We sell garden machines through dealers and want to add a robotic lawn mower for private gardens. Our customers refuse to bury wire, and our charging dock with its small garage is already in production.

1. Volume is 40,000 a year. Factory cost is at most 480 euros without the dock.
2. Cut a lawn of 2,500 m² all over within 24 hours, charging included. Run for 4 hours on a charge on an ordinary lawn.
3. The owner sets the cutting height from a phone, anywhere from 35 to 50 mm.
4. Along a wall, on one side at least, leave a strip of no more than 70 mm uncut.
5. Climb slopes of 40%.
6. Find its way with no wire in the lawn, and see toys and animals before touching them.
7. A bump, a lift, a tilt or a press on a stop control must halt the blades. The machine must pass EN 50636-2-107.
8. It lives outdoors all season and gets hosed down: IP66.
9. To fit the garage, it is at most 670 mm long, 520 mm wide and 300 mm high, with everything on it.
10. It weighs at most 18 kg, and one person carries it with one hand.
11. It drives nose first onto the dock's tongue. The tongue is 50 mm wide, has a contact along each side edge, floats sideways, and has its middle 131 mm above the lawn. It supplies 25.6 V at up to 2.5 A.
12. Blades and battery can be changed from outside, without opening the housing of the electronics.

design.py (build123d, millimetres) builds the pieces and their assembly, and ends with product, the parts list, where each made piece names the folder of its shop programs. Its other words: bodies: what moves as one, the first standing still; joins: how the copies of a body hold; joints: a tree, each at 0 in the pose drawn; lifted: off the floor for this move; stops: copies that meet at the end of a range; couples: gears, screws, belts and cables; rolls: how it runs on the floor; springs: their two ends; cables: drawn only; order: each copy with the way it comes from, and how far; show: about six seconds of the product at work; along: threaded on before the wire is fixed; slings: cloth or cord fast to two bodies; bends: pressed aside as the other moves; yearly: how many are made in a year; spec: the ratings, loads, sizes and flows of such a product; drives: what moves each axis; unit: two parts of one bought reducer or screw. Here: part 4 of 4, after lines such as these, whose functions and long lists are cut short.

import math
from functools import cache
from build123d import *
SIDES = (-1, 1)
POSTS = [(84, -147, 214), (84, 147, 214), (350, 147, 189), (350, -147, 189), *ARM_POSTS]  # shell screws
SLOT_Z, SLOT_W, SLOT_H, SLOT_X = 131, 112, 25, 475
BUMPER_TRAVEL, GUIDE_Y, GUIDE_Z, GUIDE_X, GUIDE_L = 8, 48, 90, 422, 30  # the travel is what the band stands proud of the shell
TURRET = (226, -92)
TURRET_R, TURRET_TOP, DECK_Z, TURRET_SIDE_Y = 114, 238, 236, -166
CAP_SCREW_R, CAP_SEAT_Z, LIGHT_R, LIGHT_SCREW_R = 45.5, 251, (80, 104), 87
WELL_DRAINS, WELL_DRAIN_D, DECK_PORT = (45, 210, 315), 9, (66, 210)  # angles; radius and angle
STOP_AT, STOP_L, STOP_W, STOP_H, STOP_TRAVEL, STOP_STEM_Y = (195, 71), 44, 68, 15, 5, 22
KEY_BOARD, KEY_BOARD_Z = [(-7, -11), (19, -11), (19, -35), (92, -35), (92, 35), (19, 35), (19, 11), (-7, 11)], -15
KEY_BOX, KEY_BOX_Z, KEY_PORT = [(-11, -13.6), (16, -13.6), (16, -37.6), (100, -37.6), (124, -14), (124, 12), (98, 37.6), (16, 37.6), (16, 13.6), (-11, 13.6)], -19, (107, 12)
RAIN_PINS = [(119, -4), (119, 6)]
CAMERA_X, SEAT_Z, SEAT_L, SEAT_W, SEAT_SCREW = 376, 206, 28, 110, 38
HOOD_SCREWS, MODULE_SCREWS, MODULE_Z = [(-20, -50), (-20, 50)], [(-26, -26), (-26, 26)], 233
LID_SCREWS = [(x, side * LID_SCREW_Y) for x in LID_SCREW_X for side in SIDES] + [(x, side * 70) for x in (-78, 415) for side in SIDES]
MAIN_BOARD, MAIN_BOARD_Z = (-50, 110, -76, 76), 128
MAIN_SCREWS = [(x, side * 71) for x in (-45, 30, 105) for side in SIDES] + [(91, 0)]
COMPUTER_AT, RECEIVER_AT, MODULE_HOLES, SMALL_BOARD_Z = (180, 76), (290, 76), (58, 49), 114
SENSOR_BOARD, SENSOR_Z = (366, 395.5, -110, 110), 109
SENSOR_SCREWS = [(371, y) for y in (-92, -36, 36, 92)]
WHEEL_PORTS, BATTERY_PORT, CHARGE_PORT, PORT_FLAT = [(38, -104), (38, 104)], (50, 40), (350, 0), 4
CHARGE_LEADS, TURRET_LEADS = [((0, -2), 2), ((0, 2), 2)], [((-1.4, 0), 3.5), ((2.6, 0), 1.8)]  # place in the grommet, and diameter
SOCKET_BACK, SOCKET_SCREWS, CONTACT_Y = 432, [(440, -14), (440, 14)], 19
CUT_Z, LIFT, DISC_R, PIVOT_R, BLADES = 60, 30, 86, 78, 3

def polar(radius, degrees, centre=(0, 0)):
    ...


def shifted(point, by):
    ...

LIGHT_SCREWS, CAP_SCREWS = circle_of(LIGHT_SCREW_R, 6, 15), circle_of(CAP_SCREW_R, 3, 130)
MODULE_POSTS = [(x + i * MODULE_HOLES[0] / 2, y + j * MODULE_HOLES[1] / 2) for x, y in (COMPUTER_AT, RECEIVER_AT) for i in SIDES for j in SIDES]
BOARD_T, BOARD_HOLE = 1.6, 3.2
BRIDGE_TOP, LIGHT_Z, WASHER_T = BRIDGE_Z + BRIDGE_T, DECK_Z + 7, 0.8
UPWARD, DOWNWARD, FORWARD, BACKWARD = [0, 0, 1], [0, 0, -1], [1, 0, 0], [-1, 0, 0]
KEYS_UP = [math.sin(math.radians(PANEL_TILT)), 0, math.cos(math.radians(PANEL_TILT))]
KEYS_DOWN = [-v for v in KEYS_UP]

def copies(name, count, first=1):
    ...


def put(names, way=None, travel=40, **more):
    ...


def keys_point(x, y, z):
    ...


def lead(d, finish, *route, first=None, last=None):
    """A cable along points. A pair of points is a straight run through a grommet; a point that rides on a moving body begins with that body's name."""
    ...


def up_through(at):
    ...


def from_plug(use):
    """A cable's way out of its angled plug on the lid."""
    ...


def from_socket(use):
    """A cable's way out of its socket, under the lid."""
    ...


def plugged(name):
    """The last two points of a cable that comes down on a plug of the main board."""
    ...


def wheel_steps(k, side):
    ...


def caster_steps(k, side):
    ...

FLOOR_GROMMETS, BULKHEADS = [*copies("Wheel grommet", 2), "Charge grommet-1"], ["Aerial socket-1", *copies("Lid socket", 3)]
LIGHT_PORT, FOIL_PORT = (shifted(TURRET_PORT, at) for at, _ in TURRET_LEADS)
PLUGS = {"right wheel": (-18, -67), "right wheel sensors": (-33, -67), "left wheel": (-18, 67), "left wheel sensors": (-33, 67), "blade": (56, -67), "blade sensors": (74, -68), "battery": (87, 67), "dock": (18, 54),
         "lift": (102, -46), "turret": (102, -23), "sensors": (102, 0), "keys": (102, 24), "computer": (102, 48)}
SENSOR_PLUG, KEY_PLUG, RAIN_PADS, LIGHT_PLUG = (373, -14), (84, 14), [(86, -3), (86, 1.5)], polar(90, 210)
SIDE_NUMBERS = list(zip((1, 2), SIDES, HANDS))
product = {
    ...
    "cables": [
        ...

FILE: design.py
        lead(4, "grey rubber", (*SENSOR_PLUG, SENSOR_Z + BOARD_T), (*SENSOR_PLUG, 130), (345, 0, 146), (280, 22, 146), (160, 22, 150), (118, 4, 162), *plugged("sensors")),
        *(lead(d, colour, (SOCKET_BACK + 2.6, side * (CONTACT_Y - 5), SLOT_Z), (SOCKET_BACK + 6, side * 7, SLOT_Z), (SOCKET_BACK + 2, side * 1.2, SLOT_Z), (427, side * 1.2, SLOT_Z), (420, side * 1.2, 122), (420, side * 1.2, 103), (405, side * 1.2, 92),
               (362, side * 2, 89), up_through(shifted(CHARGE_PORT, at)), (338, 14 + side * 2, 128), (290, 36 + side * 2, 136), (140, 36 + side * 2, 140), (112, 38 + side * 2, 166), (34, 50 + side * 2, 164),
               (PLUGS["dock"][0] + side * 2, PLUGS["dock"][1], MAIN_BOARD_Z + 20), (PLUGS["dock"][0] + side * 2, PLUGS["dock"][1], MAIN_BOARD_Z + BOARD_T), last=DOWNWARD)
          for side, colour, (at, d) in zip(SIDES, ("red rubber", "black rubber"), CHARGE_LEADS)),
        lead(4, "grey rubber", from_plug("Keys"), (182, 32, 193), (205, 52, 185), (250, 64, 184), (288, 79, 184), (keys_point(*KEY_PORT, KEY_BOX_Z - 6), keys_point(*KEY_PORT, KEY_BOX_Z + 3)),
             keys_point(102, KEY_PLUG[1], -10.5), keys_point(KEY_PLUG[0] + 6, KEY_PLUG[1], KEY_BOARD_Z + 4)),
        lead(4, "grey rubber", from_socket("Keys"), (152, 28, 156), (156, 44, 152), (140, 48, 156), (116, 30, 163), *plugged("keys")),
        lead(1, "grey plastic", keys_point(100.5, -13, 0.1), keys_point(100.5, -13, -6), keys_point(94, -13, -10), keys_point(86, -13, KEY_BOARD_Z + BOARD_T)),
        *(lead(1, "white rubber", keys_point(x, y, -7), keys_point(x - 6, y - 1, -11), keys_point(96, v, -9), keys_point(u, v, KEY_BOARD_Z + BOARD_T)) for (x, y), (u, v) in zip(RAIN_PINS, RAIN_PADS)),
        lead(3.5, "grey rubber", from_plug("Light"), (46, -68, 193), (52, -86, 187), (78, -76, 185), (102, -56, 186), (122, -58, 187), (142, -82, 190), (162, -116, 208), ((*LIGHT_PORT, DECK_Z - 7), (*LIGHT_PORT, DECK_Z + 4)),
             (163, -128, 251), (152, -135, 252), (*shifted(TURRET, LIGHT_PLUG), LIGHT_Z + BOARD_T)),
        lead(3.5, "grey rubber", from_socket("Light"), (74, -54, 157), (62, -38, 156), (76, -20, 162), (94, -21, 162), *plugged("turret")),
        lead(1.8, "black rubber", from_plug("Aerial"), (50, -24, 194), (54, -10, 187), (78, -14, 184), (104, -42, 185), (124, -52, 186), (148, -82, 190), (178, -112, 208),
             ((*polar(CAP_SCREW_R, WELL_DRAINS[1], TURRET), DECK_Z - 8), (*polar(CAP_SCREW_R, WELL_DRAINS[1], TURRET), DECK_Z - 1)), (*polar(38, WELL_DRAINS[1], TURRET), DECK_Z + 5)),
        lead(1.8, "black rubber", from_socket("Aerial"), (92, -18, 160), (120, 14, 168), (170, 32, 158), (260, 42, 150), (288, 66, 136), (290, 76, SMALL_BOARD_Z + 4.5), last=DOWNWARD),
        lead(1.8, "white rubber", (190, -196.6, 214), (184, -170, 214), (174, -134, 218), ((*FOIL_PORT, DECK_Z - 7), (*FOIL_PORT, DECK_Z + 4)), (168, -140, 251), (*polar(92, 226, TURRET), LIGHT_Z + BOARD_T), last=DOWNWARD),
        lead(4, "black rubber", (CAMERA_X, 0, MODULE_Z), ((CAMERA_X, 0, 212), (CAMERA_X, 0, 199)), (373, -14, 185), (366, -62, 184), (379, -82, 184), (392, -62, 184), (393, 4, 184), (384, 32, 194), from_plug("Camera")[::-1], first=DOWNWARD),
        lead(4, "black rubber", from_socket("Camera"), (368, 84, 154), (330, 108, 150), (270, 104, 150), (225, 80, 144), (212, 76, SMALL_BOARD_Z + BOARD_T), last=DOWNWARD),
        lead(3.5, "grey rubber", (261, 76, SMALL_BOARD_Z + 7), (256, 80, 134), (228, 88, 134), (214, 88, SMALL_BOARD_Z + BOARD_T), first=UPWARD, last=DOWNWARD),
        lead(4, "grey rubber", (141, 76, SMALL_BOARD_Z + 7), (138, 72, 142), (118, 56, 162), *plugged("computer"), first=UPWARD),
    ],
    "order": [
        *(step for k, side, _ in SIDE_NUMBERS for step in wheel_steps(k, side) + caster_steps(k, side)),
        {"group": "socket", "steps": [put("Charging socket-1"), put(copies("Charging contact", 2), FORWARD, 50), put(copies("Contact screw", 2), FORWARD, 55)]},
        {"group": "bumper", "steps": [put("Bumper-1"), put(copies("Bumper insert", 2), BACKWARD, 20), put(copies("Bumper magnet", 2), BACKWARD, 20), put(copies("Bumper buffer", 3), BACKWARD, 15), put(copies("Bumper spring", 2), BACKWARD, 30)]},
        {"group": "bellows", "steps": [put("Bellows-1"), put("Bellows clamp-1", UPWARD, 15)]},
        {"group": "cup", "steps": [put("Motor cup-1"), put(["Blade motor-1", "Blade motor rotor-1"], UPWARD, 100), put(copies("Sealing washer", 3, 3), DOWNWARD, 25), put(copies("Blade motor screw with thread lock", 3), DOWNWARD, 25), put("Shaft seal-1", DOWNWARD, 25), put("Home magnet-1", UPWARD, 20),
                                   put("Lead nut-1", UPWARD, 30), put(copies("Nut screw", 2), UPWARD, 25), put(["Lift bush-2", "Lift bush-4"], UPWARD, 15), put(["Lift bush-1", "Lift bush-3", *copies("Guard insert", 3)], DOWNWARD, 15),
                                   put("@bellows", DOWNWARD, 95)]},
        {"group": "bridge", "steps": [put("Lift bridge-1"), put(["Lift motor-1", "Lead screw-1"], UPWARD, 70), put(copies("Lift motor screw with thread lock", 2), DOWNWARD, 15), put("Home switch-1", DOWNWARD, 15)]},
        {"group": "lid", "steps": [put("Chassis lid-1"), put("Main seal-1", DOWNWARD, 15), put([*BULKHEADS, "Vent-1"], UPWARD, 15), put(copies("Socket nut", 4), DOWNWARD, 15)]},
        {"group": "tray", "steps": [put("Battery tray-1"), put("Tray gasket-1", UPWARD, 10), put("Battery-1", UPWARD, 55), put("Battery pad-1", UPWARD, 20)]},
        {"group": "turret", "steps": [put("Turret-1"), put("Touch foil-1", [0, 1, 0], 30, path=[[0, 30, 0], [0, 0, -160]]), put(["Turret grommet-1", "GNSS antenna-1"], UPWARD, 25), put("Light board-1", UPWARD, 20),
                                      put(copies("Light board screw", len(LIGHT_SCREWS)), UPWARD, 20), put("Light ring-1", UPWARD, 20)]},
        {"group": "cap", "steps": [put("Cap ring-1"), put("Well gasket-1", DOWNWARD, 15)]},
        {"group": "key cover", "steps": [put("Key cover-1"), put("Grommet-1", KEYS_UP, 15)]},
        {"group": "button", "steps": [put("Stop button-1"), put("Stop magnet-1", KEYS_DOWN, 15), put(copies("Stop spring", 2), KEYS_DOWN, 25)]},
        {"group": "keys", "steps": [put("Key panel-1"), put("Keypad-1", KEYS_UP, 15), put(copies("Rain electrode", 2), KEYS_UP, 15), put("@button", KEYS_UP, 25), put(copies("Stop washer", 2), KEYS_DOWN, 15),
                                    put(copies("Stop screw", 2), KEYS_DOWN, 20), put("Key board-1", KEYS_DOWN, 15), put(copies("Key board screw", 4), KEYS_DOWN, 15), put("@key cover", KEYS_DOWN, 15)]},
        {"group": "panel", "steps": [put("Top panel-1"), put("@keys", KEYS_UP, 35)]},
        {"group": "bezel", "steps": [put("Camera bezel-1"), put("Camera window-1", BACKWARD, 10)]},
        {"group": "camera", "steps": [put("Camera base-1"), put("Grommet-2", UPWARD, 55), put("@bezel", path=[[-14, 0, 0], [0, 0, 45]]), put("Camera module-1", UPWARD), put(copies("Module screw", 2), UPWARD), put("Camera hood-1", UPWARD, 30),
                                      put(copies("Hood screw", 2), UPWARD, 25), put("Camera lid-1", UPWARD, 15)]},
        {"group": "shell", "steps": [put("Shell-1"), put("Handle underside-1", DOWNWARD, 25), put(copies("Handle screw", 3), DOWNWARD, 25), put("@camera", UPWARD, 30), put(copies("Camera screw", 2), DOWNWARD, 25)]},
        {"group": "disc", "steps": [put("Blade disc-1"), put(copies("Blade insert", BLADES), DOWNWARD, 15)]},

        put("Chassis-1"), put([*FLOOR_GROMMETS, "Caster bush-2", "Caster bush-4"], UPWARD, 70), put(["Battery socket-1", "Caster bush-1", "Caster bush-3"], DOWNWARD, 20),
        put("@socket", UPWARD, 70), put(copies("Socket screw", 2), DOWNWARD, 30), put("@bumper", FORWARD, 220), put(copies("Bumper guide pin", 2), BACKWARD, 45),
        put(copies("Guide rod", 2), UPWARD, 70), put("@cup", UPWARD, 110), put(copies("Sealing washer", 2), DOWNWARD, 25), put(copies("Rod screw with thread lock", 2), DOWNWARD, 25), put("@bridge", UPWARD, 85), put(copies("Rod screw with thread lock", 2, 3), UPWARD, 20),
        put("Bellows ring-1", DOWNWARD, 50), put(copies("Ring screw", 2), DOWNWARD, 25),
        put("@caster 1", DOWNWARD, 70), put("@caster 2", DOWNWARD, 70), put(copies("Stem clip", 2), FORWARD, 20),
        put("@wheel 1", DOWNWARD, 160), put("@wheel 2", DOWNWARD, 160), put(copies("Axle clamp", 2), DOWNWARD, 100), put(copies("Clamp screw", 8), DOWNWARD, 25),
        put(["Main board-1", "Sensor board-1", "Computer module-1", "RTK receiver-1"], UPWARD, 70), put(copies("Board screw", len(MAIN_SCREWS + SENSOR_SCREWS + MODULE_POSTS)), UPWARD, 70),
        put("@lid", UPWARD, 80), put(copies("Lid screw", len(LID_SCREWS)), DOWNWARD, 90),
        put("Right wheel guard-1", BACKWARD, 140), put("Left wheel guard-1", BACKWARD, 140), put(copies("Wheel guard screw", 4), DOWNWARD, 50),
        put("@turret", UPWARD, 180), put(copies("Turret screw", 3), UPWARD, 80), put(["Aerial plug-1", *copies("Lid plug", 3)], UPWARD, 15), put("@panel", UPWARD, 80), put("@shell", UPWARD, 200),
        put("Cap seal-1", UPWARD, 45), put("@cap", UPWARD, 40), put(copies("Cap screw", 3), UPWARD, 35), put("Cap centre-1", UPWARD, 20),
        put(copies("Shell screw", len(POSTS)), DOWNWARD, 160), put("Blade guard-1", DOWNWARD, 70), put(copies("Guard screw with thread lock", 3), DOWNWARD, 70), put("Skirt-1", DOWNWARD, 60), put(copies("Skirt screw", 2), DOWNWARD, 35),
        put("Disc hub-1", DOWNWARD, 45), put("Hub washer-1", DOWNWARD, 25), put("Hub screw with thread lock-1", DOWNWARD, 25), put("@disc", DOWNWARD, 35), put(copies("Disc screw with thread lock", 4), DOWNWARD, 35),
        put(copies("Blade", BLADES), DOWNWARD, 25), put(copies("Blade screw", BLADES), DOWNWARD, 30), put("@tray", DOWNWARD, 50), put(copies("Tray screw", 4), DOWNWARD, 70),
    ],
    "show": [
        {"move": {"cutting height": -LIFT, "blade disc": 720}, "light": True, "seconds": 1.5},
        {"move": {"roll": 500, "blade disc": 3240}, "seconds": 2.5, "steady": True},
        {"move": {"bumper": -BUMPER_TRAVEL, "blade disc": 3420}, "seconds": 0.3},
        {"move": {"roll": 200, "bumper": 0, "cutting height": 0, "blade disc": 4320}, "seconds": 1.5},
        {"move": {"stop button": -STOP_TRAVEL}, "seconds": 0.3}, {"move": {"stop button": 0}, "seconds": 0.3},
    ],
    "spec": {"size": [603, 468, 264], "grams": 16300, "volts": 21.6, "watts": 56, "run_hours": 4, "ip": 66, "use": "outdoor", "rpm": 2800},
}
